We clean the floors of steel tanks, mostly fuel oil and fire water, and I want to stop sending people in with shovels. I need a magnetic tracked robot that crawls in the sludge, works it loose and feeds it to our suction hose. Figure on 40 a year and about 12,000 euros each to build, with no big tooling bill up front. Tanks are gas-freed first, so no explosion rating, but it can be under 3 m of liquid and must be IP68.

It goes in and out through a 500 mm round manhole, hung by its tail, and shouldn't weigh over 100 kg. Each pass should clear at least 230 mm. It has to drive over weld seams and stones 25 mm high, lift its working end 150 mm clear of the floor with 10 kg of sludge in it, and travel at 12 m/min or better. The tether drags with up to 600 N. Hoses will snag and drivers will hit kerbs, and neither may wreck it. If it dies, we drag it back by the tail with a winch set to 2.5 kN.

The station outside stays as it is. It gives 14 MPa oil at up to 13 L/min, 24 V DC at 10 A, RS-485 and suction. The tether is 50 m long and ends in two pressure lines, two returns and a gauge line, all with 6L nuts (M12 x 1.5), plus plugs for power and data and a hose grip for a 10 mm shackle. The suction hose is DN50 and takes a type F cam-lock adapter with a G2 thread.

The designer's answer:

**Holding on, but not too hard**

I start with grip. At the full 100 kg the robot weighs 981 N. On oily steel, with a friction of 0.5, that holds 490 N, and the tether alone drags 600 N. So the magnets have to work for the grip. Fixed magnets under the belly would sit behind the 25 mm of clearance that the stones need, where they pull very little. I put them in the track blocks, each behind a 1 mm stainless shoe and 2 mm of rubber. I estimate 165 N from a 40 x 30 x 14 block magnet there, to be tested.

How many is settled by the winch. With 14 blocks of each track on the floor and a magnet in every one, the pull is 28 x 165 = 4.6 kN. Add 785 N for the 80 kg I expect, take 0.75 for good rubber on steel, and it needs 4.1 kN to drag a dead robot. The winch has 2.5. With a magnet in every second block it is (14 x 165 + 785) x 0.75 = 2.3 kN. The blocks between carry a diamond tread. A track has 35 blocks, an odd number, so two of a kind must meet. With two magnet blocks there, up to 16 magnets could be down at once, and the same sum gives 2.6 kN, just beyond the winch. So it is two tread blocks that meet. At the worst moment only 12 magnets are down, and then 600 N needs a friction of 600 / 2,765 = 0.22.

**Where the power comes from**

The auger should turn at up to 120 rpm with 46 N m, which is 580 W. The station's electric line gives 240 W, so all drives are hydraulic and the 24 V only feeds valves and a controller. With two pressure lines and two returns in the tether, the valves must ride aboard. Four proportional cartridges sit in one drilled aluminium manifold: left track, right track, lift and auger.

**Two motors in 200 mm**

The tracks run on duplex 12B chain with 18-tooth sprockets, a catalogue chain with lugs that take the blocks. The manhole keeps the tracks close, and only 200 mm is left between their inner plates. Two 32 cm3 orbital motors end to end need 2 x 115.5 = 231 mm before any gearing. So they lie crosswise, one above the other, each driving its axle through an 18 to 45 tooth spur pair. A motor straight below its axle would reach 88 - 63 - 30 = -5 mm, under the floor. I lean one gearbox 39 degrees up and the other 21 down, which leaves room for a 3 mm belly guard 32 mm above the floor.

Each motor gives 40 N m. Times 2.5, less losses, that is 95 N m at the axle, or 95 / 0.0549 = 1.7 kN per track. The pair can slip the tracks, so a snag is limited by friction at about 2.3 kN. A single stalled track pulls its chain with 135 / 0.0549 = 2.5 kN, and in reverse both runs pull on the idler. I size it for 4.9 kN, and each of its two tensioners for 2.5. At 43.3 rpm the chain moves 343 mm per turn, or 14.9 m/min. Both track motors then take 7 L/min, the auger 4.4 and the lift 1, together 12.4 before leakage, which is close to the station's 13.

The pinion's free end runs in its own bearing, so the tooth force doesn't all hang on the motor shaft. One gear case, with a sole for each lean, fits both sides.

**The head**

A motor in line with the auger would add 136 mm to one side of a 300 mm head, which then no longer passes the manhole in line with tracks and hood. I lay it on top of the head and drive the auger by an 08B chain, 15 teeth to 11, under a guard. The chain pulls 46 / 0.0225 = 2.0 kN outboard of the bearing, so one shaft runs right through the auger and both bearings share the load. A plate from motor to bearing housing closes the chain's pull. Flights of opposite hand bring sludge to the middle, where a sloping baffle roofs the suction mouth. Rubber lips close the funnel behind it.

Two arms carry the head. The suction hose owns the centre line, so there are two cylinders, one per arm. Head and sludge ask (14 + 10) x 9.81 x 0.38 = 90 N m. Two 25/12 cylinders at 10 MPa pull 7.5 kN on a lever of at least 24 mm. I rate that at 170 N m.

A kerb pushes with 2.3 kN, 175 mm under the pivot: 400 N m downwards. The counterbalance valves yield at 13 MPa, which is 9.8 kN on 27 mm, or 265 N m. So the head sinks onto its acetal skids before the cylinders see their 16 MPa. On the way down a 2 MPa relief limits the push to 2 kN, so the head floats on the floor and doesn't lift the tracks.

**The tail**

The tether's grip is shackled to an eye under the tail, so unions and plugs stay slack. The eye sits 66 mm below the middle of the strip that ties it to the deck, so 2.5 kN gives 165 N m. On a strip 56 x 6 that is 165,000 / 336 = 490 MPa, far past the yield of 304. Two 8 mm ribs, arched over the upper motor and run on under the deck, take the bending. I estimate 135 MPa in them.

The suction outlet points up and aft over the tail plate. Two bent stands carry a snagged hose's 2.3 kN into the deck.

**Making 40 a year for 12,000 euros**

Castings would need patterns, and 80 gear cases a year don't pay for them. The frame, deck, hood and head are laser-cut 304, folded where needed, with tabs that locate the plates for welding. It needs no paint in water and sludge. Suction neck, baffle, auger and riser are painted S235, which is cheaper. Gear cases, manifold and control box are milled from 6061. Only the track blocks justify moulds, at 1,360 magnet and 1,440 tread blocks a year. They are NBR, for the oil. Magnets don't survive vulcanising heat, so they are potted in afterwards behind a steel keeper. Motors, cylinders, valves, chains, bearings and fittings are catalogue parts.

**Hoses, leads, assembly and service**

DN5 hoses run from the manifold to the motors, and two arch forward to the auger. The valve coils are potted, with moulded leads into an O-ring-sealed box. Each valve has its own fuse, so one cut lead doesn't stop the other drives.

I build each track frame with its gearbox, join the two by cross members, fit the lower hoses and belly guard, wind on the chains and screw on the blocks. Then come deck, tail fittings, manifold, arms, riser, head, control box and finally the hood. A worn block comes off with four screws. The idler moves 18 mm back to fit a chain and 7 mm forward for wear, which takes up 14 mm in 1,334, about 1 %.

**Check against the brief**

- 500 mm manhole: met while the lift works, missed if it dies with the head up. With the head at travelling height the section fits a circle of about 475 mm, so it needs guiding; with the head fully raised it doesn't pass. A robot that dies with its head up would be stuck in the tank, as the counterbalance valves hold it there. Before the first robot is built, both of these valves must get a hand release within reach at the manhole, so that the head can be eased down slowly. Two things have to be worked out: how a hand gets at the valves, which sit under the hood close behind the arms, and how the head comes all the way down, as on a hanging robot its own weight only takes it to straight below the pivot, which is still above travelling height. Then this has to be tried with the robot hanging.
- 100 kg: met on my 80 kg estimate, and still if that is a tenth low. To be weighed.
- 230 mm per pass: met; the flights reach over 257 mm, with 274 between the skids. The tracks are 336 wide, so passes must overlap.
- 25 mm obstacles: met, 32 mm under the belly with the head raised.
- 150 mm lift: met, 184 mm under the lowest lip.
- 10 kg in the head: met, 170 N m against 90.
- 12 m/min: met, 14.9.
- 600 N of drag: to be tested, as the magnets' pull is an estimate; with it, the tracks hold down to a friction of 0.22.
- 2.5 kN recovery: to be tested. 12 to 14 magnets are down, which needs up to (14 x 165 + 785) x 0.75 = 2.3 kN. That is only 7 % under the winch's pull, or 5 % if the robot weighs a tenth more, with magnets, friction and weight all estimated, so the drag must be measured on the first robot. It also holds only if the winch pulls by a rope of its own, shackled on with the tether's grip and paid out with it. Pulling by the tether, the winch would have to drag that too, with up to 600 N, and 2.3 + 0.6 = 2.9 kN is beyond it. Whether the station can provide that rope is still to be asked.
- Snags and kerbs: to be tested, at up to the same 2.3 kN. The arm's knee, cut back to pass 6 mm over the blocks, sees an estimated 160 MPa.
- IP68 at 3 m: to be tested, above all the shaft seals.
- Station supply: met for current, with four coils at 0.7 A, 2.8 A of the 10. To be tested for oil: with every drive at full speed it takes about 12.4 L/min before leakage, close to the 13. If leakage takes more than the 0.6 left, the controller must hold the tracks to 12 m/min, which saves 1.3. I estimate 2.8 MPa lost on the way, to be measured.
- Tether and suction connections: met for hoses and grip, with five 6L unions M12 x 1.5, a 10 mm shackle and a DN50 type F cam lock on G2. Not shown for the power and data sockets: the buyer must first tell us the pattern of his plugs.
- 12,000 euros: not costed. Plate work, one gear case for both sides and catalogue drives serve it. Before release, parts and hours have to be priced, and so do the moulds for the two kinds of block, to show that the tooling bill stays small.

The model doesn't show one change yet: it still lacks the hand releases on the counterbalance valves.

Two limits remain. With the head on its skids the suction mouth stands 15 to 24 mm over the floor, so larger stones stay behind. That stays open: someone would have to fetch them out, and the buyer has yet to say whether he can live with it. There is no camera, brake or encoder; closed valves hold the tracks.

design.py (build123d, millimetres) builds the pieces and their assembly, and ends with product, the parts list, where each made piece names the folder of its shop programs. Its other words: bodies: what moves as one, the first standing still; joins: how the copies of a body hold; joints: a tree, each at 0 in the pose drawn; loops: pins that close a linkage; couples: gears, screws, belts and cables; rolls: how it runs on the floor; cables: drawn only; order: each copy with the way it comes from, and how far; show: about six seconds of the product at work; along: threaded on before the wire is fixed; slings: cloth or cord fast to two bodies; yearly: how many are made in a year; spec: the ratings, loads, sizes and flows of such a product; drives: what moves each axis; tools: tool points with their payload. Part 1 of 5:

FILE: design.py
"""Magnetic tracked dredging robot with an auger suction head.

x runs forward from the drive axle, y to the left, z up. Sizes named _Y are distances from the middle plane.
"""
import functools
import math

from build123d import *


RIGHT, LEFT = SIDES = (-1, 1)
ON_FLOOR = (Align.CENTER, Align.CENTER, Align.MIN)
LEAD_IN = 0.5
EDGE_BREAK = 0.3  # brushed onto the cut edges of plates that are too large to tumble
SEAT_FIT, JOURNAL_FIT, SLIDE_FIT = 0.02, 0.01, 0.02  # bearings: the ring that turns is pressed, in N7 or on k6; the one that stands slides, in H7 or on g6
HEX_PLAY, TAB_PLAY = 0.12, 0.1  # across the flats of a hexagon shaft; round a tab in its laser-cut slot

# Standard parts
PITCH = {3: 0.5, 4: 0.7, 5: 0.8, 6: 1, 8: 1.25, 10: 1.5, 12: 1.75}
CORE = {3: 2.5, 4: 3.3, 5: 4.2, 6: 5, 8: 6.8}
CLEAR = {3: 3.2, 4: 4.5, 5: 5.5, 6: 6.6, 8: 9, 10: 11, 12: 13}
CAP_HEAD = {3: (5.5, 2.5), 4: (7, 3), 5: (8.5, 4), 6: (10, 5), 8: (13, 6)}  # ISO 4762: head, key
BUTTON_HEAD = {4: (7.6, 2.2, 2.5), 5: (9.5, 2.75, 3), 6: (10.5, 3.3, 4), 8: (14, 4.4, 5)}  # ISO 7380: head, height, key
SUNK_HEAD = {6: (13.44, 4)}  # ISO 10642: head, key
NUT = {4: (7, 3.2), 5: (8, 4.7), 6: (10, 5.2), 8: (13, 6.8), 10: (16, 8.4), 12: (18, 10.8)}  # ISO 4032: flats, height
AXLE_BEARING, PINION_BEARING = (25, 47, 12), (25, 37, 7)  # 6005, 6805
CASE_BEARING = IDLER_BEARING = AUGER_BEARING = (20, 42, 12)  # 6004
AXLE_SEAL, AUGER_SEAL, OUTER_SEAL = (25, 40, 7), (25, 35, 7), (20, 42, 7)  # their lips face the sludge
SHAFT_CLIP, BORE_CLIP, AXLE_CLIP = (19, 1.3, 1.2), (44.5, 1.85, 1.75), (49.5, 1.85, 1.75)  # DIN 471 for 20, DIN 472 for 42 and 47: the groove's diameter and width, the ring's thickness
PORT_D, PORT_PITCH, PORT_STUD = 10, 1, 7  # oil ports M10 x 1
OIL_D, OIL_BORE, FITTING_BORE, FERRULE_D, LEAD_D = 7, 5, 4, 10, 4.5  # hose DN5, PTFE in a steel braid, 20 MPa
BANJO_D, BANJO_H, BANJO_REACH = 17, 12, 30  # DIN 7642 for M10, its height with both seals
UNION_D, UNION_PITCH, UNION_HEX, UNION_NOSE, UNION_L = 12, 1.5, 6, 10, 41  # ISO 8434-1 6L, M12 x 1.5; the length is to the end of the hose's ferrule
BULKHEAD_AF, BULKHEAD_HEX, BULKHEAD_HOLE = 17, 4, 12.5  # unions and sockets have their hexagon behind the tail plate, and a lock nut before it
SEAL_CORD, SEAL_GROOVE = 1.5, (2, 1.1)  # the gearboxes' O-rings are squeezed by 27 %, and fill 80 % of their grooves
GLAND_D, GLAND_PITCH, GLAND_L = 12, 1.5, 19  # cable glands M12 x 1.5

# Track chain: ISO 606 12B-2 with K2 lugs on every outer link, and a press nut M4 in each of their holes
TRACK_CHAIN = dict(pitch=19.05, roller=12.07, inside=11.68, over=15.62, pin=5.72, pin_l=42.16, high=16.13, waist=12.9, rows=(-9.73, 9.73), plate=1.8)
TRACK_LINKS, TRACK_TEETH, TRACK_Y = 70, 18, 130
TRACK_R = TRACK_CHAIN["pitch"] / 2 / math.sin(math.pi / TRACK_TEETH)
WHEELBASE = (TRACK_LINKS - TRACK_TEETH) / 2 * TRACK_CHAIN["pitch"]
LUG_H, LUG_L, LUG_REACH, LUG_NUT = 13.5, 33, 36, (7.9, 4.8)
BLOCK_L, BLOCK_W, BLOCK_H, BLOCK_BORE = 35, 76, 20, 8.5
BLOCK_HOLES = [(i * TRACK_CHAIN["pitch"] / 2, j * 28.8) for i in (-1, 1) for j in (-1, 1)]
CARRIER_L, CARRIER_W, CARRIER_T, CARRIER_WINDOW = 32, 72, 3, (20, 40)
MAGNET, POTTING, SHOE_T = (30, 40, 14), 0.15, 1  # it pulls 165 N or more through its shoe and 2 mm of rubber
SHOE_L = MAGNET[0] + 2 * POTTING
GROOVE_W, GROOVE_DEPTH, GROOVE_STEP = 1.4, 1.5, 8.2
AXLE_Z = TRACK_R + LUG_H + BLOCK_H
TOOTH_W, SPROCKET_OD, SPROCKET_WAIST = 10.8, 118, 88
SPROCKET_W = 2 * TRACK_CHAIN["rows"][1] + TOOTH_W

# Track frame
INNER_Y, INNER_T, INNER_H = 100, 6, 90
OUTER_Y, OUTER_T, OUTER_H = 154, 6, 74
PLATE_NOSE, AXLE_WINDOW = 521, 20
SPACER_D, SPACER_RISE, SPACER_THREAD = 14, 21, 15
SPACER_L = OUTER_Y - INNER_Y - INNER_T
REAR_SPACER_X, FRONT_SPACER_X, HANGER_X = 73, 406, (167, 314)
SPACERS = [(x, k * SPACER_RISE) for x in (REAR_SPACER_X, *HANGER_X, FRONT_SPACER_X) for k in (-1, 1)]
RAIL_X, RAIL_L, RAIL_BACK, RAIL_RIB, RAIL_HOLE = sum(HANGER_X) / 2, 310, 16, (10.5, 12), 14.25
RAIL_RAMP = (15, 3)  # leads the rollers on
DRAIN_SLOT, RAIL_PEG_X, RAIL_THREAD = (27, 11, -12), 248, 14  # length, width, height from the axle; a screw's head in it backs the middle of the lower rail
TENSION_SLOT_X, TENSION_RANGE, TENSION_LUG_X = 397, [-18, 7], (418, 445)  # back to let the chain on, forward as it wears
TENSION_LUG, IDLER_SLOT, SPANNER_WINDOW = (52, 22, 6), IDLER_BEARING[0] + 0.3, (19, 40)  # the window, in the inner plate
EYE_D, EYE_W, EYE_BOLT_L, EYE_OFF = 24, 14, 90, 11  # DIN 444 M12; its axis stands EYE_OFF from the plate
EYE_Y = (OUTER_Y + OUTER_T + EYE_OFF, INNER_Y - EYE_OFF)
IDLER_AXLE_L = EYE_Y[0] - EYE_Y[1] - EYE_W
SLEEVE_PLAY = 0.4  # between each sleeve and its track plate, for the scatter of the plates' stock
SLEEVE_D, SLEEVE_L = 26, EYE_OFF - EYE_W / 2 - SLEEVE_PLAY
IDLER_HUB, IDLER_WEB = (54, 46), 3  # the hub is long enough for a seal outside each bearing
IDLER_CLIP_Y = IDLER_WEB / 2 + IDLER_BEARING[2] + 0.1

# Track gearbox, z inboard from the inner plate and x toward the motor
MODULE, PINION_TEETH, WHEEL_TEETH, BACKLASH = 2, 18, 45, 0.1
GEAR_CENTRES = MODULE * (PINION_TEETH + WHEEL_TEETH) / 2
GEARBOX_LEAN, GEARBOX_TILT = 30, 9  # the motors lie above and below a line that rises forward, so that the lower one hangs no lower than the cases
CASE_R, CASE_LOBE_R, WHEEL_ROOM_R, PINION_ROOM_R, SCREW_ROOM_R = 60, 35, 48, 22, 8
CASE_SOLE, CASE_SEAT = 53, 57  # flats, from the axle: the belly guard lies against the soles, and is screwed to the seats
COVER_T, COVER_STEP, LOBE_STEP, COVER_PAD_R, NOSE_D, NOSE_L = 16, 10.5, 4, (45, 22), 56, 14  # the steps keep the flange inboard of the chain's blocks, and the lobe of its nuts
BEARING_SEAT_Z, END_PLAY, PINION_RELIEF = -6, 0.2, (32, 1)
AXLE_CLIP_Z = BEARING_SEAT_Z + AXLE_BEARING[2] + 0.05
CASE_H, CASE_DEPTH, CASE_RELIEF, SEAL_LAND, MOTOR_SEAL_BORE = 31, 16.5, (34, 0.6), 1.2, 54  # cover, case and motor meet metal to metal
CASE_Z, CASE_THREAD, DOWEL_DEPTH, MOUNT_DEPTH = COVER_T, 12, 7, (11.5, 13.5)  # the mounting threads are blind, to keep the sludge out
CASE_SCREW_INSET, CASE_SCREW_BORE = 5, (8.2, 1.5)
DOWEL_SLIP, DOWEL_FLOAT = 4 + SLIDE_FIT, 0.6  # the dowels are pressed into the case; the cover slips over one with a hole, and over the other with a slot so much longer
WHEEL_Z, WHEEL_W, HEX_AF, COLLAR_D = COVER_T + 1.5, 14, 22, 30
PINION_Z, PINION_L, PINION_TEETH_Z, PINION_HUB = COVER_T - PINION_BEARING[2], 32.5, (8, 23), 28
MOTOR_D, MOTOR_L, MOTOR_SPIGOT, MOTOR_SHAFT, MOTOR_PORTS = 60, 115.5, (31.5, 5), (16, 28), (84.5, 103.5)  # orbital motor, 32 cm3
MOTOR_Z, MOTOR_PCD, MOTOR_SCREW_BORE, MOTOR_SCREW_SEAT = CASE_Z + CASE_H, 45, 11, 6.5  # three screws of 9.5 kN grip 96 N m; a stall asks 54
MOTOR_RECESS = (63, 11)  # in the case's back, for the end of the other track's motor
SPROCKET_AF, AXLE_THREAD, SPROCKET_WASHER = 19, 17, (8.4, 23, 4)  # the hexagon bears 75 MPa at a stall; DIN 6340: thick enough to clamp the hub across it
PINION_KEY, CHAIN_KEY = (5, 2.3), (8, 3.3)  # DIN 6885, the motors' own keys: width, depth in the hub


def polar(r, angle, centre=(0, 0)):
    return (centre[0] + r * math.cos(math.radians(angle)), centre[1] + r * math.sin(math.radians(angle)))


def gearbox_lean(s):
    """Up on the left, down on the right."""
    return GEARBOX_LEAN + s * GEARBOX_TILT


MOUNT_HOLES = [polar(37, a) for a in range(0, 360, 60)]
CASE_HOLES = [*[polar(CASE_R - CASE_SCREW_INSET, a) for a in (100, 130, 200, 262)], (48, -39), *[polar(CASE_LOBE_R - CASE_SCREW_INSET, a, (GEAR_CENTRES, 0)) for a in (-35, 35)]]
CASE_DOWELS = [polar(CASE_R - CASE_SCREW_INSET, a) for a in (175, 295)]
MOTOR_HOLES = [polar(MOTOR_PCD / 2, a, (GEAR_CENTRES, 0)) for a in (0, 120, 240)]
RECESS_AT = polar(GEAR_CENTRES, -2 * GEARBOX_LEAN)
GREASE_PORTS = [polar(42.5, 105 - GEARBOX_LEAN), polar(42.5, 255 - GEARBOX_LEAN)]  # one above to fill, one below to drain; 60 g of gear grease NLGI 0
SEAT_WAY = 180 - GEARBOX_LEAN
CASE_FLATS = [(90 - gearbox_lean(RIGHT), CASE_SOLE), (270 - gearbox_lean(LEFT), CASE_SOLE), (SEAT_WAY, CASE_SEAT)]  # a sole for each side, as the case fits either

# Belly guard, under and before the gearboxes, their motors and the hose ends
BELLY_T, BELLY_X, BELLY_RAMPS, BELLY_TOP, BELLY_Y = 3, (83, 118), (40, 35), 128, 88  # both ends of the front ramp; the slopes of rear and front ramp; half the width between the blocks
BELLY_Z = AXLE_Z - CASE_SOLE - BELLY_T
BELLY_DRAINS_X, BELLY_DRAIN, BELLY_SEAT_Z, BELLY_THREAD = (-10, 15, 40), (70, 8), 7, 12  # the seat's thread lies in the case's floor
BELLY_CHEEK_T, BELLY_CHEEK_X, BELLY_SCREW_X, BELLY_TAB_Z, BELLY_SLOT = 5, 140, 130, 95, 3.6  # the slot for the tab is as narrow as the laser cuts in this plate
BELLY_HOLES = [(BELLY_SCREW_X, k * SPACER_RISE) for k in (-1, 1)]

# Deck, hangers and hood
DECK_X, DECK_Y, DECK_Z, DECK_T = (85, 430), 170, 185, 4
TAB_L, CHEEK_TABS_X, RIB_TABS_X, HEAD_TAB_X = 20, (272, 380), (125, 315), 718  # tabs locate the welded plates, and are welded over and ground flush
BRIDGE_W, BRIDGE_T, BRIDGE_FOOT_Z, BRIDGE_SCREW_Y = 50, 4, 52, 43.5
BRIDGE_Z = DECK_Z - DECK_T - SPACER_L  # four more spacers stand between cross members and deck
HANGER_T, HANGER_FOOT_Z, HANGER_BORE, HANGER_HOLE = 6, 84, (16, 4), 8  # the wide hole takes up what welding moves
NARROW_HANGER_X, WIDE_HANGER_X, WIDE_HANGER_NOTCH, WIDE_HANGER_R = (134, 206), (302, 430), (387, 119), 29
RING_D, RING_L = 22, DECK_Y - OUTER_Y - OUTER_T
HOOD_T, HOOD_CORNERS = 2, [(144, 193), (144, 288), (106, 363)]  # y and z of foot, shoulder and top
HOOD_REAR_X, HOOD_FRONT_X = (78, 51, 31), (373, 375, 357)
HOOD_SLOT, HOOD_NOTCH = (197, 259, 147, 20), (222, 32, 12)  # slot: x, z, length, width; notch: its end, its start right of the middle, its radius
HOOD_SCREW_X, HOOD_SCREW_Z, HOOD_BRACKET_X, HOOD_SLIDE = (141, 260), 201, (135, 262), 45
HOOD_Y, BRACKET_L, BRACKET_H, BRACKET_T = HOOD_CORNERS[0][0], 62, 33, 3
NUT_BAR = (18, 24, 5)  # welded into the hood, which stands on them while its screws are out
LAMP_APEX, LAMP_SLOPE, LAMP_EDGE, LAMP_SHELF, LAMP_T = (399, 317), 31, 24, 46, 3
LAMP_LEG = [(407, 279), (381, 277), (374, 262), (338, 262), (338, 283), (372, 283)]
LAMP_HOLES = [(346, 272), (364, 272)]

# Tail
TAIL_X, TAIL_T, TAIL_W, TAIL_Z, TAIL_WINDOW = -103, 6, 154, (130, 266), (44, 70, 181)
TAIL_UNIONS = [(62, 251), (4, 232), (4, 256), (-42, 208), (-62, 186)]  # gauge line, two pressure lines, two returns
DATA_SOCKET, POWER_SOCKET = (48, 204), (46, 160)
TAIL_NIPPLE, TAIL_PLUG = (-62, 251), (-29, 238)
SUPPORT_W, SUPPORT_T, SUPPORT_TAB, RIB_T, RIB_DEPTH = 56, 6, 40, 8, 13
SUPPORT_LINE = [(TAIL_X, 132), (-12, 132), (31, DECK_Z - DECK_T - SUPPORT_T), (104, DECK_Z - DECK_T - SUPPORT_T)]
RIB_BELLY = [(34.4, 160, 32), (56, 160, 32), (74, 154, 32), (110, 149, 20), (185, 149, 20), (330, 171, 4)]  # the ribs arch over the upper motor, and run on under the deck, past all four posts
RECOVERY_EYE, RECOVERY_HOLE, RECOVERY_R, RECOVERY_T, RECOVERY_X = (-84, 112), 10.5, 16, 8, (-100, -24)  # under the tail
SHACKLE_D, SHACKLE_W, SHACKLE_L = 10, 20, 35  # its pin and bow, and the width and length inside
RECOVERY_TABS_X = (-82, -42)

# Lift
PIVOT, ROD_PIN, BARREL_PIN, ARM_Y, ARM_T, PIN_D, BUSH_D = (388, 204), (423, 231), (262, 231), 107, 8, 10, 12
LIFT_RANGE = [-6, 36.5]  # the ends of the cylinders' stroke
# The arm's knee stands 6 clear of the track's blocks at the lower stop, with all the chain's wear taken up
ARM_OUTLINE = [(377, 193, 10.5), (548, 197, 50), (609, 145, 45), (610, 35, 14), (640, 35, 14), (645, 143, 30), (580, 219, 12), (470, 254, 8), (412, 254, 16), (406, 221, 4), (400, 215, 4), (377, 215, 10.5)]
ARM_WINDOW = [(436, 211, 2), (536, 211, 2), (456, 235, 5), (436, 226, 3)]
HEAD_BOLT_X, HEAD_BOLT_Z, HEAD_BOLT_STEP = 626, 61, 22
CHEEK_T, CHEEK_EAR, CHEEK_SILL, PIN_L, BUSH_FLANGE = 5, 11, 212, 20, 1
CHEEK_GAP, CHEEK_Y = PIN_L - 2 * CHEEK_T, ARM_Y + BUSH_FLANGE / 2  # a pair is as wide as the pin's shoulder, on which the nut seats, and is centred on arm and bush
BORE_D, ROD_D, BARREL_D, STROKE, BARREL_SPAN, BARREL_PORTS = 25, 12, 32, [-22.3, 2.7], (14, 93), (24, 70)
VALVE_BLOCK, PORT_RISE = (64, 30), 32  # the cylinder's valve block, and its ports above the axis
HOLD_MPA, PILOT_RATIO, PUSH_MPA = 13, 8, 2  # the counterbalance valve opens at 13 / (8 + 1.3) = 1.4 MPa on the piston side at most, which is under that side's relief
ROD_REACH, CLEVIS_L = ROD_PIN[0] - BARREL_PIN[0], 40  # clevis DIN 71752 G10 x 20

# Head
HEAD_Y, END_T, HEAD_X, HEAD_Z, HEAD_T = 150, 5, 680, (20, 152), 3
END_FRONT = [(786, HEAD_Z[0], 10), (798, 40, 10), (798, 100, 10), (766, 122, 5), (755, HEAD_Z[1], 2)]
TOP_FRONT_X, TOP_LIP = 760, (28, 70)  # length and angle of the front lip
TOP_SLOTS_X, TOP_SLOTS_Y, TOP_SLOT = (694, 710, 726, 742), (-108, 0, 108), (56, 7)
WALL_X, WALL_TOP, WALL_SPLAY, WALL_LAP, WALL_T = 616, 117, 30, 25, 4
WALL_Y = HEAD_Y - END_T
WALL_BACK_Y = WALL_Y - (HEAD_X - WALL_X) / math.tan(math.radians(WALL_SPLAY))
HEAD_LUG_T, HEAD_LUG_H, HEAD_LUG_X = 10, 45, 614
HEAD_LUG_Y = ARM_Y - ARM_T / 2 - HEAD_LUG_T / 2
HEAD_LUG_L = WALL_X + (HEAD_LUG_Y - WALL_BACK_Y) * math.tan(math.radians(WALL_SPLAY)) - HEAD_LUG_X
SKID_Z, STUD_Z, STUD_HOLE, LIP_STUDS, SKID_T = 14, 29, 6.8, (-35, 35), 8
LIP_T, LIP_TOP, LIP_Z, STRIP = 4, 42, (8.1, 10.2), (104, 18, 2)  # the lips' edge, at the rear wall and at the sides, meets the floor with the skids
MIDDLE_STRIP_L, MIDDLE_SCREWS = 56, [(s * 18, STUD_Z) for s in SIDES]
SKID_STUDS_X, SKID_X, SKID_TOP = (716, 776), (706, 790), 39
AUGER = (746, 76)
AUGER_D, AUGER_TUBE, AUGER_Y, FLIGHT_T, FLIGHT_PITCH, FLIGHT_TURNS, FLIGHT_Y = 100, (34, 3), 141, 3, 70, 0.85, 9  # two flights end to end on each side
FLIGHT_STARTS = (0, FLIGHT_TURNS + 0.006)  # in turns, with a gap for the weld
CROSS_BOLT_Y, CROSS_HOLE, TUBE_Y, HUB_SPIGOT = 122, 6.2, 108, (27.6, 5)
HUB_BORE, HUB_PLAY = AUGER_SEAL[0], 0.08  # both hubs are reamed in line after welding; the play leaves the shaft within the seals' h11
SHAFT_D, AUGER_AF, AUGER_HUB = HUB_BORE - HUB_PLAY, 17, (30, 182, 199)  # the sprocket's hexagon, and its hub's diameter and ends
SHAFT_LEADS = (1, 2)  # chamfers for the seals' lips, and for the sprocket
HOUSING_D, HOUSING_L, HOUSING_SPIGOT, HOUSING_SEAT, BEARING_FLOAT = 60, 31, (40, 4.5), 10, 2  # the drive bearing locates the shaft, the idle one floats either way
HOUSING_PILOT = HOUSING_SPIGOT[0] + 0.1  # bored in line after welding, when the end plates are faced too
SHAFT_SHOULDER_Y, AUGER_CLIP_Z = HEAD_Y + HOUSING_SEAT, HOUSING_SEAT + AUGER_BEARING[2] + 0.05
HOUSING_HOLES = [polar(26, a) for a in (0, 120, 240)]
AUGER_CHAIN = dict(pitch=12.7, roller=8.51, inside=7.75, over=11.3, pin=4.45, pin_l=17, high=11.81, waist=9.4, rows=(0,), plate=1.55)  # ISO 606 08B-1
AUGER_LINKS, MOTOR_TEETH, AUGER_TEETH, CHAIN_CENTRES, CHAIN_LEAN, CHAIN_Y = 32, 15, 11, 120.2, 95, 193  # the centres are 0.2 short, for slack
AUGER_MOTOR = polar(CHAIN_CENTRES, CHAIN_LEAN, AUGER)
CHAIN_TAKE_UP, MOTOR_SLOT_BORE = (-1, 3), (14.5, 4.6)  # the motor slides in slots, for 1.5 % of chain wear; the slots' counterbore
AUGER_MOTOR_D, AUGER_MOTOR_L, AUGER_MOTOR_SPIGOT, AUGER_MOTOR_BAND = 76, 136, 44.4, 115  # orbital motor, 50 cm3
AUGER_MOTOR_HOLES = [polar(41.25, a) for a in (45, 135, 225, 315)]
AUGER_TOOTH_W, AUGER_WHEEL_OD = 7.2, 49.9
AUGER_PORTS, AUGER_DRAIN, AUGER_PLUGS = [(-17, -6), (17, -2)], (3, 22), [(-11, 65), (9, 38)]
PORT_PAD, PORT_BOSS_R, PORT_WAIST_R, END_SCREWS = 42, 19, 10, [polar(30, a) for a in (45, 135, 225, 315)]
MOTOR_PLATE_X, MOTOR_PLATE_Z, MOTOR_PLATE_T = (675, 779), (126, 246), 8
MOTOR_PLATE_HOLES = [(688, 140), (722, 138), (746, 138)]
GUARD_R, GUARD_T, GUARD_Y, GUARD_LUG_T, GUARD_DRAIN = (44, 33), 1.5, 211, 3, 8
GUARD_LUG_R, GUARD_LUG_ANGLES, GUARD_STAY, STAY_L = 54.5, (166, 51), (697, 86), 30

# Suction line: DN50, ending in a cam-lock adapter, type F, on a G2 thread
PIPE_D, PIPE_WALL, HOSE_D, CUFF_D, RIB_STEP, HOSE_R = 50, 2, 62, 58, 6.5, 105
HOSE_START, HOSE_RISE_X, HOSE_KNEE, HOSE_ARCH, NECK_LEAN = (342, 218), 392, (617, 274), 13, 12
CUFF_SPAN, NECK_SPAN, NECK_CLAMP, CLAMP_INSET, BAFFLE_AT = (97, 150), (102, 250), 113, 13, 221  # down the neck from the knee
REAR_CUFF_L, BAFFLE_FLANGE, BAFFLE_REACH, BAFFLE_Y, BAFFLE_SCREWS = 38, 55, 75, (27, 75), [(s * 16, z) for z in (66, 94) for s in SIDES]
GUSSET_SPAN = (170, 212)  # down the neck from the knee
RISER_KNEE, RISER_TILT, RISER_STUB, OUTLET_L = (270, 265), 6, 58, 69  # the outlet points up and aft, so that the station's hose passes over the tail plate
RISER_DROP = RISER_KNEE[1] - HOSE_START[1]
SOCKET_D, SOCKET_L, SOCKET_BORE, SOCKET_THREAD, G2, G2_PITCH = 68, 44, 50.3, 20, 59.6, 2.309
STAND_X, STAND_L, STAND_T, STAND_TOP, STAND_Y, STAND_SCREWS = 268, 76, 5, 272, 54, (28, 45)  # an angle on each side of the pipe takes the hose's pull

# Valve manifold and control box
MANIFOLD, MANIFOLD_AT = (146, 40, 70), (154, -134)  # it lies with its valves inboard, under the swing of the cam lock's arms
VALVES_X, PLUG_TURN = (-52.5, -17.5, 17.5, 52.5), 135  # left track, right track, lift, auger
COIL_LEAD = (21, 38)  # where the lead leaves its moulded sleeve: from the valve's axis, and along it
BANJO_TURNS = {"A1": 180, "B1": 180, "A2": 155, "B2": 140, "A3": -25, "B3": 25, "P": 90, "T": 180}  # where the hoses point, from the front toward the left
END_BANJO_RISE, MOTOR_BANJO_LEAN, TEE_TURNS = 20, 35, (165, 200)
# Four-way cavity, size 08, with the mouth of ISO 11926; its depths are from the spot face
CAVITY_SPOT, CAVITY_SEAT, CAVITY_THREAD = (28, 0.5), (20.6, 2.5, 15), (19.05, 1.5875, 11)  # O-ring seat: diameter, depth, angle; 3/4-16 UNF
CAVITY, CAVITY_LEAD = [(17.5, 18), (15.9, 32.5), (14.3, 46.8), (12.7, 63)], 30  # each bore and its depth; the angle that leads the seals into the next
VALVE_LANDS = [(20.5, 25), (35, 40), (49.5, 55)]  # depths at which the cartridge seals, between the ports; no seal passes a port in its own bore
CAVITY_Z = MANIFOLD[2] - CAVITY_SPOT[1]
LEVEL = {name: CAVITY_Z - depth for name, depth in dict(B=15, P=29, A=43.3, T=59).items()}
GALLERY_D, PASSAGE_D, PORT_CORE, PORT_DEPTH = 6.8, 5, 9, (8.6, 10.4)
TOP_PORTS = {**{f"{k}{n}": (x, LEVEL[k]) for n, x in enumerate(VALVES_X, 1) for k in "AB"}, "P": (0, LEVEL["P"]), "T": (-35, LEVEL["T"])}
MANIFOLD_HOLES, MANIFOLD_BORE = [(x, LEVEL["A"]) for x in (-35, 0, 35)], (8, 4, 4.5)  # counterbore, its depth, and the hole
BOX, BOX_AT, BOX_WALL, BOX_FLOOR, BOX_EAR, BOX_R = (136, 80, 46), (165, 95), 11, 10, (12, 6), (4, 8)
LID_T, GLAND_Z, SIDE_GLANDS, REAR_GLANDS = 4, 35, (-36, -12, 12, 36), (20, 1)
CORD_D, CORD_OFF, CORD_GROOVE = 2, 2.7, (2.6, 1.5)  # the lid's O-ring lies inside the screws, and is squeezed by a quarter
EAR_HOLES = [(k * (BOX[0] + BOX_EAR[0]) / 2, -18) for k in (-1, 1)]  # clear of the glands, for a straight driver
LID_HOLES = [(i * (BOX[0] / 2 - BOX_R[0]), j * (BOX[1] / 2 - BOX_R[0])) for i in (-1, 0, 1) for j in (-1, 1)]
BOARD, BOARD_R, BOARD_LIFT, BOARD_HOLES = (108, 52, 1.6), 4, 6, [(i * 49, j * 21) for i in (-1, 1) for j in (-1, 1)]
VALVE_SOCKET_Y, FEED_SOCKET_X, LID_THREAD, PILLAR_THREAD = -11, -39, 9, 6.5


# ---------------------------------------------------------------- sketches and features that several pieces share

def rounded(corners):
    """A polygon from (x, y, corner radius)."""
    with BuildSketch() as sketch:
        Polygon(*[c[:2] for c in corners], align=None)
        for x, y, r in corners:
            if r:
                fillet(sketch.vertices().sort_by_distance((x, y, 0))[0], r)
    face = sketch.face()
    return face if face.normal_at().Z > 0 else -face


def oval(a, ra, b, rb):
    """Two circles and their outer tangents."""
    way = math.degrees(math.atan2(b[1] - a[1], b[0] - a[0]))
    side = math.degrees(math.acos((ra - rb) / math.dist(a, b)))
    with BuildSketch() as sketch:
        with BuildLine():
            ThreePointArc(polar(ra, way + side, a), polar(ra, way + 180, a), polar(ra, way - side, a))
            Line(polar(ra, way - side, a), polar(rb, way - side, b))
            ThreePointArc(polar(rb, way - side, b), polar(rb, way, b), polar(rb, way + side, b))
            Line(polar(rb, way + side, b), polar(ra, way + side, a))
        make_face()
    return sketch.face()


def half_section(points):
    """The face to revolve about z, from (radius, z) or (radius, z, chamfer)."""
    corners = []
    for k, p in enumerate(points):
        here = Vector(p[:2])
        if len(p) == 2:
            corners.append(here)
        else:
            corners += [here + (Vector(q[:2]) - here).normalized() * p[2] for q in (points[k - 1], points[(k + 1) % len(points)])]
    return Face(Wire.make_polygon([(c.X, 0, c.Y) for c in corners]))


def holes(places, d):
    """Round holes in the open sketch."""
    with Locations(*places):
        Circle(d / 2, mode=Mode.SUBTRACT)


def tapped(d, depth):
    """A blind metric thread at the open locations, with its drilled run-out."""
    Hole(d / 2, depth)
    Hole(CORE[d] / 2, depth + 2.5 * PITCH[d])


def hexagon(flats, z, height, mode=Mode.ADD):
    with BuildSketch() as sketch:
        RegularPolygon(flats / 2, 6, major_radius=False)
    extrude(Pos(0, 0, z) * sketch.sketch, amount=height, mode=mode)


def keyway(bore, key, length):
    """DIN 6885 keyway through a hub, toward +x."""
    Box(bore / 2 + key[1], key[0], length, align=(Align.MIN, Align.CENTER, Align.CENTER), mode=Mode.SUBTRACT)


def shaft_hexagon(flats, turn=0):
    """The corners of a shaft that fits a hexagon hole."""
    return [polar((flats - HEX_PLAY) / math.sqrt(3), turn + a) for a in range(0, 360, 60)]


def mill_hexagon(corners, z, length):
    """Cuts six flats on the open shaft."""
    with BuildSketch() as waste:
        Circle(2 * math.hypot(*corners[0]))
        Polygon(*corners, align=None, mode=Mode.SUBTRACT)
    extrude(Pos(0, 0, z) * waste.sketch, amount=length, mode=Mode.SUBTRACT)


def tab_slots(places, t, length=TAB_L):
    """Slots along x in the open sketch, for the tabs of a plate t thick."""
    with Locations(*places):
        Rectangle(length + 2 * TAB_PLAY, t + 2 * TAB_PLAY, mode=Mode.SUBTRACT)


def tabs(places, high):
    """Tabs on the open sketch, each given by its middle."""
    with Locations(*places):
        Rectangle(TAB_L, high)


def brushed_plate(blank, t, bend_lines=()):
    """A flat plate whose outline and slots have their edges broken on both faces; bend_lines are the y at which it runs on into a bend."""
    with BuildPart() as plate:
        extrude(blank, amount=t, dir=(0, 0, 1))
        rims = [edge for face in plate.faces().filter_by(Plane.XY) for edge in face.edges() if not edge.is_closed]
        chamfer([edge for edge in rims if all(abs(edge.center().Y - y) > 0.001 for y in bend_lines)], EDGE_BREAK)
    return plate.part


def involute(teeth):
    """A spur gear's outline, 20 degrees, a tooth on +x."""
    pitch, angle = MODULE * teeth / 2, math.radians(20)
    base, root, tip = pitch * math.cos(angle), pitch - 1.25 * MODULE, pitch + MODULE
    half = lambda r: math.degrees((math.pi * MODULE / 2 - BACKLASH) / 2 / pitch + math.tan(angle) - angle - math.tan(a := math.acos(min(base / r, 1))) + a)
    radii, edges = [max(base, root) + (tip - max(base, root)) * f for f in (0, 0.1, 0.3, 0.6, 1)], []
    for turn in [k * 360 / teeth for k in range(teeth)]:
        for k in (-1, 1):
            edges.append(Edge.make_spline([Vector(polar(r, turn + k * half(r))) for r in radii]))
            if root < base:
                edges.append(Edge.make_line(polar(root, turn + k * half(base)), polar(base, turn + k * half(base))))
        edges.append(Edge.make_three_point_arc(*[polar(tip, turn + k * half(tip)) for k in (-1, 0, 1)]))
        edges.append(Edge.make_three_point_arc(*[polar(root, turn + a) for a in (half(root), 180 / teeth, 360 / teeth - half(root))]))
    return Face(Wire.combine(edges)[0])


def chain_teeth(chain, teeth, outside):
    """A sprocket's outline to ISO 606, a gap on +x."""
    pitch_r, tip = chain["pitch"] / 2 / math.sin(math.pi / teeth), outside / 2
    seat, flank, span = 0.505 * chain["roller"] + 0.1, 0.12 * chain["roller"] * (teeth + 2), 70 - 45 / teeth
    centre = Vector(polar(seat + flank, 180 - span, (pitch_r, 0)))
    start = Vector(polar(seat, 180 - span, (pitch_r, 0)))
    top = math.degrees(math.atan2(centre.Y, centre.X) - math.acos((centre.length ** 2 + tip ** 2 - flank ** 2) / (2 * centre.length * tip)))
    end = Vector(polar(tip, top))
    middle = centre + ((start + end) / 2 - centre).normalized() * flank
    under = lambda p: Vector(p.X, -p.Y)
    arcs = [(under(end), under(middle), under(start)), (under(start), (pitch_r - seat, 0), start), (start, middle, end), (end, polar(tip, 180 / teeth), polar(tip, 360 / teeth - top))]
    return Face(Wire([Edge.make_three_point_arc(*arc).rotate(Axis.Z, k * 360 / teeth) for k in range(teeth) for arc in arcs]))


class Sheet:
    """A sheet with parallel bends along x. Its underside runs from start along heading in y and z: a flat, a bend to the left, a flat, and so on."""

    def __init__(self, t, start, heading, flats, bends):
        self.t, self.bends, self.spans, self.planes = t, bends, [], []
        v, at = 0, Vector(0, *start)
        for flat, (angle, r) in zip(flats, [*bends, (0, 0)]):
            way, up = Vector(0, *polar(1, heading)), Vector(0, *polar(1, heading + 90))
            self.spans.append((v, v + flat))
            self.planes.append(Plane(at - way * v, x_dir=(1, 0, 0), z_dir=up))
            arm = r + t if angle > 0 else -r
            at += way * flat + (up - Vector(0, *polar(1, heading + angle + 90))) * arm
            v, heading = v + flat + math.radians(abs(angle)) * (r + self.k(r) * t), heading + angle
        self.length = self.spans[-1][1]

    def k(self, r):
        return 0.38 if r <= self.t else 0.43 if r <= 3 * self.t else 0.5

    @classmethod
    def through(cls, t, r, corners):
        """The sheet whose underside follows these sharp corners, bent to the inside radius r."""
        ways = [math.degrees(math.atan2(b[1] - a[1], b[0] - a[0])) for a, b in zip(corners, corners[1:])]
        turns = [(b - a + 180) % 360 - 180 for a, b in zip(ways, ways[1:])]
        setback = [0, *[(r + t * (a > 0)) * math.tan(math.radians(abs(a) / 2)) for a in turns], 0]
        flats = [math.dist(a, b) - setback[k] - setback[k + 1] for k, (a, b) in enumerate(zip(corners, corners[1:]))]
        return cls(t, corners[0], ways[0], flats, [(a, r) for a in turns])

    def v(self, flat, y, z):
        """Where a point of one of the flats lies in the blank."""
        return self.planes[flat].to_local_coords(Vector(0, y, z)).Y

    def fold(self, blank, brushed=False):
        """Adds the folded blank to the open part."""
        band = lambda a, b: (blank & Face(Wire.make_polygon([(-999, a), (999, a), (999, b), (-999, b)]))).faces()
        for (a, b), plane in zip(self.spans, self.planes):
            for face in band(a, b):
                if brushed:
                    add(plane * brushed_plate(face, self.t, [v for v in (a, b) if 0 < v < self.length]))
                else:
                    extrude(plane * face, amount=self.t, dir=plane.z_dir)
        for (angle, r), (_, a), (b, _), plane in zip(self.bends, self.spans, self.spans[1:], self.planes):
            axis = Axis(plane.from_local_coords((0, a, r + self.t if angle > 0 else -r)), (math.copysign(1, angle), 0, 0))
            for face in band((a + b) / 2 - 0.1, (a + b) / 2 + 0.1):
                x0, x1 = face.bounding_box().min.X, face.bounding_box().max.X
                revolve(plane * Face(Wire.make_polygon([(x0, a, 0), (x1, a, 0), (x1, a, self.t), (x0, a, self.t)])), axis, abs(angle))


# ---------------------------------------------------------------- standard parts

def shank(d, length):
    return [(0, -length), (d / 2, -length, min(0.12 * d, 0.6))]


@functools.cache
def make_cap_screw(d, length):
    with BuildPart() as screw:
        revolve(half_section([*shank(d, length), (d / 2, 0), (CAP_HEAD[d][0] / 2, 0), (CAP_HEAD[d][0] / 2, d, 0.09 * d), (0, d)]), Axis.Z)
        hexagon(CAP_HEAD[d][1], 0.45 * d, d, Mode.SUBTRACT)
    return screw.part


@functools.cache
def make_button_screw(d, length, flange=0):
    head, high, key = BUTTON_HEAD[d]
    rim = [(flange / 2, 0), (flange / 2, 0.3 * high)] if flange else [(head / 2, 0), (head / 2, 0.15 * high)]
    with BuildPart() as screw:
        revolve(half_section([*shank(d, length), (d / 2, 0), *rim, (0.45 * head, 0.42 * high), (0.35 * head, 0.75 * high), (0.62 * key, high), (0, high)]), Axis.Z)
        hexagon(key, 0.4 * high, high, Mode.SUBTRACT)
    return screw.part


@functools.cache
def make_sunk_screw(d, length):
    head, key = SUNK_HEAD[d]
    with BuildPart() as screw:
        revolve(half_section([*shank(d, length), (d / 2, (d - head) / 2), (head / 2, 0), (0, 0)]), Axis.Z)
        hexagon(key, -0.44 * d, d, Mode.SUBTRACT)
    return screw.part


@functools.cache
def make_nut(d, thin=False, crown=0):
    """crown is the whole height of a self-locking nut."""
    flats, high = NUT[d][0], d / 2 if thin else NUT[d][1]
    with BuildPart() as nut:
        revolve(half_section([(d / 2, 0), (flats / 2, 0), (0.6 * flats, 0.08 * flats), (0.6 * flats, high - 0.08 * flats), (flats / 2, high), (d / 2, high)]), Axis.Z)
        hexagon(flats, 0, high, Mode.INTERSECT)
        if crown:
            revolve(half_section([(d / 2, high), (0.47 * flats, high), (0.4 * flats, crown), (d / 2, crown)]), Axis.Z)
    return nut.part


@functools.cache
def make_washer(bore, outside, t):
    with BuildPart() as washer:
        Cylinder(outside / 2, t, align=ON_FLOOR)
        Hole(bore / 2)
    return washer.part


def make_inner_ring(bore, outside, wide):
    return make_washer(bore, bore + 0.32 * (outside - bore), wide)


@functools.cache
def make_outer_ring(bore, outside, wide):
    r = bore / 2 + 0.16 * (outside - bore) + 0.3
    with BuildPart() as ring:
        revolve(half_section([(r, 0.3), (outside / 2 - 3, 0.3), (outside / 2 - 3, 0), (outside / 2, 0), (outside / 2, wide), (outside / 2 - 3, wide), (outside / 2 - 3, wide - 0.3), (r, wide - 0.3)]), Axis.Z)
    return ring.part


@functools.cache
def make_shaft_seal(shaft, outside, wide):
    r, room = shaft / 2, (outside - shaft) / 2
    ring = [(0.93, 0), (1, 0.1), (1, 0.9), (0.93, 1), (0.72, 1), (0.72, 0.28)]
    lips = [(0.3, 0.28), (0.3, 0.95), (0.23, 0.95), (0, 0.72), (0.2, 0.28), (0, 0.1), (0, 0.04), (0.22, 0)]
    with BuildPart() as seal:
        revolve(half_section([*[(r + a * room, b * wide) for a, b in ring], *[(r + a * wide, b * wide) for a, b in lips]]), Axis.Z)
    return seal.part


def make_end_cap():
    """A rubber-covered cap that shuts a bearing's bore."""
    _, outside, wide = OUTER_SEAL
    r = outside / 2
    with BuildPart() as cap:
        revolve(half_section([(r - 2, 0), (r, 0, 0.6), (r, wide, 0.4), (0, wide), (0, wide - 1.5), (r - 2, wide - 1.5)]), Axis.Z)
    return cap.part


@functools.cache
def make_shaft_circlip():
    r, wide, lug, gap = SHAFT_CLIP[0] / 2, 2.6, 4, 3.6
    across = (gap + lug) / 2
    with BuildPart() as ring:
        with BuildSketch():
            with Locations((0, 0.2 * wide)):
                Circle(r + 0.8 * wide)
            with Locations(*[(k * across, -0.6 * r) for k in (-1, 1)]):
                Rectangle(lug, r + lug, align=(Align.CENTER, Align.MAX))
            Circle(r + lug, mode=Mode.INTERSECT)
            Circle(r, mode=Mode.SUBTRACT)
            Rectangle(gap, 2 * r, align=(Align.CENTER, Align.MAX), mode=Mode.SUBTRACT)
            holes([(k * across, -math.sqrt((r + lug / 2) ** 2 - across ** 2)) for k in (-1, 1)], 2)
        extrude(amount=SHAFT_CLIP[2])
    return ring.part


@functools.cache
def make_bore_circlip(groove, t):
    r, wide, lug, gap = groove / 2, 4.1, 5.9, 7.1
    eyes = [polar(r - lug + 2.5, k * 19 - 90) for k in (-1, 1)]
    with BuildPart() as ring:
        with BuildSketch():
            Circle(r)
            holes([(0, -0.2 * wide)], 2 * r - 1.6 * wide)
            with Locations(*eyes):
                Circle(2.5)
            Rectangle(gap, 2 * r, align=(Align.CENTER, Align.MAX), mode=Mode.SUBTRACT)
            holes(eyes, 2.5)
        extrude(amount=t)
    return ring.part


@functools.cache
def make_dowel():
    with BuildPart() as dowel:
        revolve(half_section([(0, 0), (2, 0, 0.4), (2, 12, 0.4), (0, 12)]), Axis.Z)
    return dowel.part


@functools.cache
def make_standoff(d, flats, length, stud, top_stud=0):
    """Tapped at its top, unless it has a second stud there."""
    with BuildPart() as standoff:
        hexagon(flats, 0, length)
        revolve(half_section([*shank(d, stud), (d / 2, length + top_stud, 0.1 * d), (0, length + top_stud)]), Axis.Z)
        if not top_stud:
            with Locations((0, 0, length)):
                Hole(d / 2, min(2 * d, 0.75 * length))
    return standoff.part


@functools.cache
def make_weld_stud():
    with BuildPart() as stud:
        revolve(half_section([(0, 0), (3.25, 0), (3.25, 0.8), (2.5, 0.8), (2.5, 16, 0.5), (0, 16)]), Axis.Z)
    return stud.part


@functools.cache
def make_pin():
    """Shoulder screw ISO 7379, 10 x 20, M8."""
    with BuildPart() as pin:
        revolve(half_section([(0, -13), (4, -13, 0.7), (4, -2.8), (3.1, -2.8), (3.1, 0), (PIN_D / 2, 0, 0.3), (PIN_D / 2, PIN_L), (8, PIN_L), (8, PIN_L + 7, 0.6), (0, PIN_L + 7)]), Axis.Z)
        hexagon(5, PIN_L + 2.8, 5, Mode.SUBTRACT)
    return pin.part


@functools.cache
def make_bush():
    with BuildPart() as bush:
        revolve(half_section([(PIN_D / 2 + 0.03, -ARM_T), (BUSH_D / 2, -ARM_T, 0.4), (BUSH_D / 2, 0), (9, 0), (9, BUSH_FLANGE), (PIN_D / 2 + 0.03, BUSH_FLANGE)]), Axis.Z)
    return bush.part


def oil_stud(height, flats=14):
    """The M10 x 1 stud and the hexagon of a fitting, added to the open part."""
    hexagon(flats, 0, height)
    revolve(half_section([*shank(PORT_D, PORT_STUD), (PORT_D / 2, 0), (0, 0)]), Axis.Z)


@functools.cache
def make_hose_end(tee=False):
    """A banjo eye with its two seals and its ferrule on +x; a tee has a second one on -y."""
    tails = [Plane((0, 0, BANJO_H / 2), z_dir=way) for way in [(1, 0, 0), (0, -1, 0)][:1 + tee]]
    r, ferrule = BANJO_D / 2, FERRULE_D / 2
    with BuildPart() as banjo:
        revolve(half_section([(0, 0), (r - 1, 0), (r - 1, 1), (r, 1, 0.8), (r, BANJO_H - 1, 0.8), (r - 1, BANJO_H - 1), (r - 1, BANJO_H), (0, BANJO_H)]), Axis.Z)
        for tail in tails:
            revolve(tail * half_section([(0, 6), (3.5, 6), (3.5, 13), (ferrule, 13, 0.6), (ferrule, BANJO_REACH, 0.6), (0, BANJO_REACH)]), Axis(tail.origin, tail.z_dir))
        with Locations(*[tail.offset(BANJO_REACH) for tail in tails]):
            Hole(OIL_D / 2, 12)
            Hole(FITTING_BORE / 2, BANJO_REACH)
        Hole(PORT_D / 2 + 0.05)
        with Locations((0, 0, BANJO_H / 2)):
            Cylinder(r - 2, FITTING_BORE + 1, mode=Mode.SUBTRACT)
    return banjo.part


@functools.cache
def make_banjo_bolt():
    length = BANJO_H + PORT_STUD
    with BuildPart() as bolt:
        revolve(half_section([*shank(PORT_D, length), (PORT_D / 2, 0), (7.5, 0), (7.5, 5, 0.6), (0, 5)]), Axis.Z)
        hexagon(6, 0.5, 5, Mode.SUBTRACT)
        with Locations(Pos(0, 0, -length) * Rot(180, 0, 0)):
            Hole(OIL_BORE / 2, length - 3)
        with Locations(Plane.YZ * Pos(0, -BANJO_H / 2)):
            Hole(FITTING_BORE / 2)
    return bolt.part


def union_nose():
    """The thread and the 24 degree cone that a swivel end goes on, added to the open part."""
    top = UNION_HEX + UNION_NOSE
    revolve(half_section([(0, UNION_HEX), (UNION_D / 2, UNION_HEX), (UNION_D / 2, top, 0.6), (4, top), (3, top - 4.7), (0, top - 4.7)]), Axis.Z)
    Hole(FITTING_BORE / 2)


@functools.cache
def make_port_adapter():
    with BuildPart() as adapter:
        oil_stud(UNION_HEX)
        union_nose()
    return adapter.part


BULKHEAD_END = -TAIL_T - BULKHEAD_HEX - UNION_NOSE


def bulkhead_body():
    """Adds the tether's thread, the hexagon, and the long stub through plate and lock nut to the open part. z = 0 is the plate's front."""
    hexagon(BULKHEAD_AF, -TAIL_T, -BULKHEAD_HEX)
    revolve(half_section([*shank(UNION_D, -BULKHEAD_END), (UNION_D / 2, UNION_HEX), (0, UNION_HEX)]), Axis.Z)


@functools.cache
def make_tail_union():
    """A long-stub bulkhead union with a whole 6L end on each side; a spanner holds its hexagon while the tether's nut is drawn up."""
    with BuildPart() as union:
        bulkhead_body()
        union_nose()
        with Locations(Pos(0, 0, BULKHEAD_END) * Rot(180, 0, 0)):
            CounterSinkHole(3, 4, 4.7, 24)
    return union.part


@functools.cache
def make_lock_nut():
    r = BULKHEAD_AF / 2
    with BuildPart() as nut:
        revolve(half_section([(UNION_D / 2, 0), (r, 0), (1.2 * r, 1), (1.2 * r, UNION_HEX - 1), (r, UNION_HEX), (UNION_D / 2, UNION_HEX)]), Axis.Z)
        hexagon(BULKHEAD_AF, 0, UNION_HEX, Mode.INTERSECT)
    return nut.part


@functools.cache
def make_swivel_end():
    """A hose end with a loose nut, drawn as it sits on its union."""
    top, ferrule = UNION_HEX + UNION_NOSE, FERRULE_D / 2
    with BuildPart() as end:
        hexagon(14, UNION_HEX + 2, 12)
        revolve(half_section([(0, top), (3.8, top), (3.8, 24), (ferrule, 24, 0.6), (ferrule, UNION_L, 0.6), (0, UNION_L)]), Axis.Z)
        revolve(half_section([(0, UNION_HEX), (UNION_D / 2, UNION_HEX), (UNION_D / 2, top + 0.5), (4, top + 0.5), (4, top), (3, top - 4.7), (0, top - 4.7)]), Axis.Z, mode=Mode.SUBTRACT)
        revolve(half_section([(0, top - 3.76), (3.2, top - 3.76), (4, top), (4, top + 0.5), (0, top + 0.5)]), Axis.Z)
        with Locations((0, 0, UNION_L)):
            Hole(FITTING_BORE / 2)
            Hole(OIL_D / 2, 12)
    return end.part


@functools.cache
def make_screw_plug():
    """DIN 908 M10 x 1."""
    with BuildPart() as plug:
        revolve(half_section([*shank(PORT_D, PORT_STUD), (PORT_D / 2, 0), (7, 0), (7, 3, 0.4), (0, 3)]), Axis.Z)
        hexagon(5, -2, 5, Mode.SUBTRACT)
    return plug.part


def make_drain_coupling():
    with BuildPart() as coupling:
        oil_stud(10, 17)
        hexagon(14, 29, 7)
        revolve(half_section([(0, 10), (8, 10), (8, 26, 1), (6.5, 26), (6.5, 72), (10, 72, 1), (10, 78), (9, 78), (9, 80), (10, 80), (10, 90, 2), (0, 90)]), Axis.Z)
    return coupling.part

@functools.cache
def make_bulkhead_socket():
    """The tether's plug goes onto its short thread; a lead leaves its sleeve, over which the lock nut passes."""
    top = UNION_HEX + UNION_NOSE
    with BuildPart() as socket:
        bulkhead_body()
        revolve(half_section([(0, UNION_HEX), (UNION_D / 2, UNION_HEX), (UNION_D / 2, top, 0.6), (5, top), (5, 28, 0.8), (4, 28), (4, UNION_L), (0, UNION_L)]), Axis.Z)
        with Locations((0, 0, UNION_L)):
            Hole(1.5)
            Hole(LEAD_D / 2, 20)
    return socket.part


@functools.cache
def make_o_ring(bore):
    with BuildPart() as ring:
        Torus((bore + SEAL_CORD) / 2, SEAL_CORD / 2)
    return ring.part


def laid_ring(path, cord):
    """Adds an O-ring, as it lies along its groove, to the open part."""
    with BuildSketch(Plane(path.position_at(0), z_dir=path.tangent_at(0))) as section:
        Circle(cord / 2)
    sweep(section.sketch, path=path)


def make_shackle():
    """A D shackle's bow: its pin lies along z, and it hangs toward -y."""
    side, drop = (SHACKLE_W + SHACKLE_D) / 2, SHACKLE_L + (SHACKLE_D - SHACKLE_W) / 2
    with BuildPart() as bow:
        with BuildLine(Plane.YZ) as centre:
            Line((0, side), (-drop, side))
            ThreePointArc((-drop, side), (-drop - side, 0), (-drop, -side))
            Line((-drop, -side), (0, -side))
        with BuildSketch(Plane.XZ * Pos(0, side)):
            Circle(SHACKLE_D / 2 - 0.25)
        sweep(path=centre.line)
        with Locations((0, 0, side), (0, 0, -side)):
            Cylinder(SHACKLE_D, SHACKLE_D)
        Hole(SHACKLE_D / 2)
        Cylinder(RECOVERY_HOLE / 2, 2 * side, align=ON_FLOOR, mode=Mode.SUBTRACT)
    return bow.part


def make_shackle_pin():
    half = SHACKLE_W / 2 + SHACKLE_D
    with BuildPart() as pin:
        revolve(half_section([*shank(SHACKLE_D, half), (SHACKLE_D / 2, half), (6.5, half), (6.5, half + 4, 0.6), (0, half + 4)]), Axis.Z)
        hexagon(5, half, 4, Mode.SUBTRACT)
    return pin.part


def make_nipple():
    with BuildPart() as nipple:
        hexagon(19, 0, 7)
        revolve(half_section([*shank(UNION_D, TAIL_T + 9), (UNION_D / 2, 7), (7.5, 7), (7.5, 31), (8.5, 31, 0.6), (8.5, 38, 0.6), (5, 40), (5, 44), (6, 45), (6, 54, 1), (0, 54)]), Axis.Z)
        Hole(3)
    return nipple.part


def make_nipple_cap():
    with BuildPart() as cap:
        revolve(half_section([(UNION_D / 2, 0), (9, 0), (9, 13, 2), (0, 13), (0, 10), (UNION_D / 2, 10)]), Axis.Z)
        hexagon(6, 11, 3, Mode.SUBTRACT)
    return cap.part


def make_blanking_plug():
    with BuildPart() as plug:
        revolve(half_section([*shank(UNION_D, TAIL_T), (UNION_D / 2, 0), (8, 0), (8, 11, 1.5), (0, 11)]), Axis.Z)
        hexagon(6, 5, 7, Mode.SUBTRACT)
    return plug.part


@functools.cache
def make_gland():
    with BuildPart() as gland:
        hexagon(14, 0, 4.6)
        hexagon(14, 7, 8)
        revolve(half_section([*shank(GLAND_D, 6), (GLAND_D / 2, 15), (6.8, 15), (4.5, GLAND_L), (0, GLAND_L)]), Axis.Z)
        Hole(LEAD_D / 2)
    return gland.part


@functools.cache
def make_valve():
    """Proportional 4/3 cartridge with two potted coils, their moulded-in lead, and an O-ring under its hexagon; the oil passes round its waists, and its nose opens into the return"""
    (thread, _, deep), (seat, seat_depth, _) = CAVITY_THREAD, CAVITY_SEAT
    nose, z = [], 1 - deep
    o_ring = [(thread / 2, -seat_depth), (seat / 2, 0.6 - seat_depth), (seat / 2, -0.6), (thread / 2, 0)]
    for (d, _), (top, bottom) in zip(CAVITY[1:], VALVE_LANDS):
        nose = [(d / 2 - 0.03, -bottom), (d / 2 - 0.03, -top), (d / 2 - 2, -top), (d / 2 - 2, z), *nose]
        z = -bottom
    with BuildPart() as valve:
        hexagon(24, 0, 8)
        revolve(half_section([(0, z), *nose, (thread / 2, 1 - deep), *o_ring, (thread / 2, 8), (15, 8, 1), (15, 37, 1), (12, 37), (12, 39), (15, 39, 1), (15, 68, 1), (9, 68), (9, 76, 1), (0, 76)]), Axis.Z)
        with Locations((0, COIL_LEAD[0] - 7, COIL_LEAD[1])):
            Box(12, 6, 16)
        with Locations(Plane.XZ * Pos(0, COIL_LEAD[1], -COIL_LEAD[0])):
            Cone(LEAD_D / 2 + 1, LEAD_D, 4, align=ON_FLOOR)
    return valve.part


# ---------------------------------------------------------------- chains

def chain_links(chain, links, teeth, centres, lead=0):
    """Where the links lie, clockwise from the top of the first sprocket; the second stands on +x."""
    pitch, (n1, n2) = chain["pitch"], teeth
    r1, r2 = [pitch / 2 / math.sin(math.pi / n) for n in teeth]
    lean = math.degrees(math.asin((r1 - r2) / centres))
    run, wrap = centres * math.cos(math.radians(lean)) / pitch, n2 * (0.5 - lean / 180)
    pins = []
    for s in [k + lead for k in range(links)]:
        if s < run:
            pins.append(polar(s * pitch, -lean, polar(r1, 90 - lean)))
        elif s < run + wrap:
            pins.append(polar(r2, 90 - lean - (s - run) * 360 / n2, (centres, 0)))
        elif s < 2 * run + wrap:
            pins.append(polar((s - run - wrap) * pitch, 180 + lean, polar(r2, lean - 90, (centres, 0))))
        else:
            pins.append(polar(r1, lean - 90 - (s - 2 * run - wrap) * 360 / n1))
    return [Location(((p[0] + q[0]) / 2, (p[1] + q[1]) / 2, 0), math.degrees(math.atan2(q[1] - p[1], q[0] - p[0]))) for p, q in zip(pins, pins[1:] + pins[:1])]


TRACK_PATH = chain_links(TRACK_CHAIN, TRACK_LINKS, (TRACK_TEETH, TRACK_TEETH), WHEELBASE, 0.5)
AUGER_PATH = chain_links(AUGER_CHAIN, AUGER_LINKS, (MOTOR_TEETH, AUGER_TEETH), CHAIN_CENTRES)


def roller_chain(chain, path, lugs=False):
    pitch, plate = chain["pitch"], chain["plate"]
    ends = [(-pitch / 2, 0), (pitch / 2, 0)]
    side = chain["rows"][-1] + chain["over"] / 2 + 0.05
    with BuildSketch() as outline:
        SlotCenterToCenter(pitch, chain["high"])
        holes([(0, k * (chain["waist"] + pitch) / 2) for k in (-1, 1)], pitch)
    with BuildPart() as inner:
        for z in chain["rows"]:
            for k in (-1, 1):
                extrude(Pos(0, 0, z + k * chain["inside"] / 2) * outline.sketch, amount=k * (chain["over"] - chain["inside"]) / 2)
            with Locations(*[(x, 0, z) for x, _ in ends]):
                Cylinder(chain["roller"] / 2, chain["inside"])
        with Locations(*ends):
            Cylinder(chain["pin"] / 2 + 0.06, chain["pin_l"], mode=Mode.SUBTRACT)
    with BuildPart() as outer:
        for k in (-1, 1):
            extrude(Pos(0, 0, k * side) * outline.sketch, amount=k * plate)
            if lugs:
                with Locations((0, (LUG_H + 3) / 2, k * (side + plate / 2))):
                    Box(LUG_L, LUG_H - 3, plate)
                with Locations((0, LUG_H - plate / 2, k * (side + LUG_REACH) / 2)):
                    Box(LUG_L, plate, LUG_REACH - side)
        if lugs:
            extrude(outline.sketch, amount=plate, both=True)
            with Locations(*[Plane.ZX.offset(LUG_H) * Pos(z, x, -LUG_NUT[1] / 2) for x, z in BLOCK_HOLES]):
                Cylinder(LUG_NUT[0] / 2, LUG_NUT[1])
                Cylinder(2, LUG_NUT[1], mode=Mode.SUBTRACT)
        with Locations(*ends):
            Cylinder(chain["pin"] / 2, chain["pin_l"])
    return Part(Compound([solid.moved(place) for k, place in enumerate(path) for solid in (inner if k % 2 else outer).solids()]).wrapped)


@functools.cache
def make_track_chain():
    return roller_chain(TRACK_CHAIN, TRACK_PATH, lugs=True)


def make_auger_chain():
    return roller_chain(AUGER_CHAIN, AUGER_PATH)


def make_motor_sprocket():
    """A bought 08B-1 sprocket, bored and keyed, with a set screw over the key"""
    outside, hub, length, bore = 65.5, 45, 28, 25
    with BuildPart() as wheel:
        extrude(chain_teeth(AUGER_CHAIN, MOTOR_TEETH, outside), amount=AUGER_TOOTH_W / 2, both=True)
        Cylinder(hub / 2, length - AUGER_TOOTH_W / 2, align=ON_FLOOR)
        Hole(bore / 2)
        keyway(bore, CHAIN_KEY, 2 * length)
        with Locations(Plane.YZ.offset(hub / 2) * Pos(0, length / 2)):
            Hole(2.5, hub / 2)
    return wheel.part


@functools.cache
def make_set_screw(length):
    with BuildPart() as screw:
        revolve(half_section([*shank(5, length), (2.5, 0), (0, 0)]), Axis.Z)
        hexagon(2.5, -2, 2, Mode.SUBTRACT)
    return screw.part


# ---------------------------------------------------------------- tracks

def carrier_outline():
    with BuildSketch() as outline:
        RectangleRounded(CARRIER_L, CARRIER_W, 2)
    return outline.face()


def carrier_window():
    with BuildSketch() as window:
        Rectangle(*CARRIER_WINDOW)
    return window.face()


@functools.cache
def make_block_carrier():
    """A tread block is vulcanised onto it, and fills its window."""
    with BuildPart() as carrier:
        with BuildSketch():
            add(carrier_outline())
            add(carrier_window(), mode=Mode.SUBTRACT)
            holes(BLOCK_HOLES, CLEAR[4])
        extrude(amount=CARRIER_T)
    return carrier.part


@functools.cache
def make_magnet_keeper():
    """The magnet's yoke, which shuts it into its shoe."""
    with BuildPart() as keeper:
        with BuildSketch():
            add(carrier_outline())
            holes(BLOCK_HOLES, CLEAR[4])
        extrude(amount=CARRIER_T)
    return keeper.part


SHOE_HALF = [(CARRIER_W / 2, CARRIER_T), (MAGNET[1] / 2 + SHOE_T, CARRIER_T), (MAGNET[1] / 2 + SHOE_T, CARRIER_T + MAGNET[2])]
SHOE = Sheet.through(SHOE_T, SHOE_T, [(-y, z) for y, z in SHOE_HALF] + SHOE_HALF[::-1])


def shoe_blank():
    with BuildSketch() as blank:
        with Locations((0, SHOE.length / 2)):
            RectangleRounded(SHOE_L, SHOE.length, 2)
        holes([(x, SHOE.v(4 * (y > 0), y, CARRIER_T)) for x, y in BLOCK_HOLES], CLEAR[4])
    return blank.face()


@functools.cache
def make_magnet_shoe():
    """A hat of non-magnetic steel between magnet and floor; the block's four screws clamp its flanges on the keeper"""
    with BuildPart() as shoe:
        SHOE.fold(shoe_blank())
    return shoe.part


def magnet_pocket():
    """The room that the shoe and all within it take in the block."""
    half = [(y + SHOE_T * (k > 0), z + SHOE_T, r * SHOE_T) for k, ((y, z), r) in enumerate(zip(SHOE_HALF, (0, 1, 2)))]
    half = [(*SHOE_HALF[0], 0), *half]
    with BuildPart() as pocket:
        with BuildSketch(Plane.YZ):
            add(rounded(half + [(-y, z, r) for y, z, r in half[::-1]]))
        extrude(amount=SHOE_L / 2, both=True)
        with BuildSketch():
            RectangleRounded(SHOE_L, CARRIER_W, 2)
        extrude(amount=BLOCK_H, mode=Mode.INTERSECT)
    return pocket.part


def rubber_block(recess):
    """Adds what both kinds of block share to the open part; the recess in its back takes the carrier or the keeper."""
    with BuildSketch() as outline:
        RectangleRounded(BLOCK_L, BLOCK_W, 1.5)
    block = extrude(outline.sketch, amount=BLOCK_H)
    chamfer(block.edges().group_by(Axis.Z)[-1], 0.8)
    extrude(recess, amount=CARRIER_T, dir=(0, 0, 1), mode=Mode.SUBTRACT)
    with Locations(*BLOCK_HOLES):
        Hole(BLOCK_BORE / 2)


@functools.cache
def make_magnet_block():
    with BuildPart() as block:
        rubber_block(carrier_outline())
        add(magnet_pocket(), mode=Mode.SUBTRACT)
    return block.part
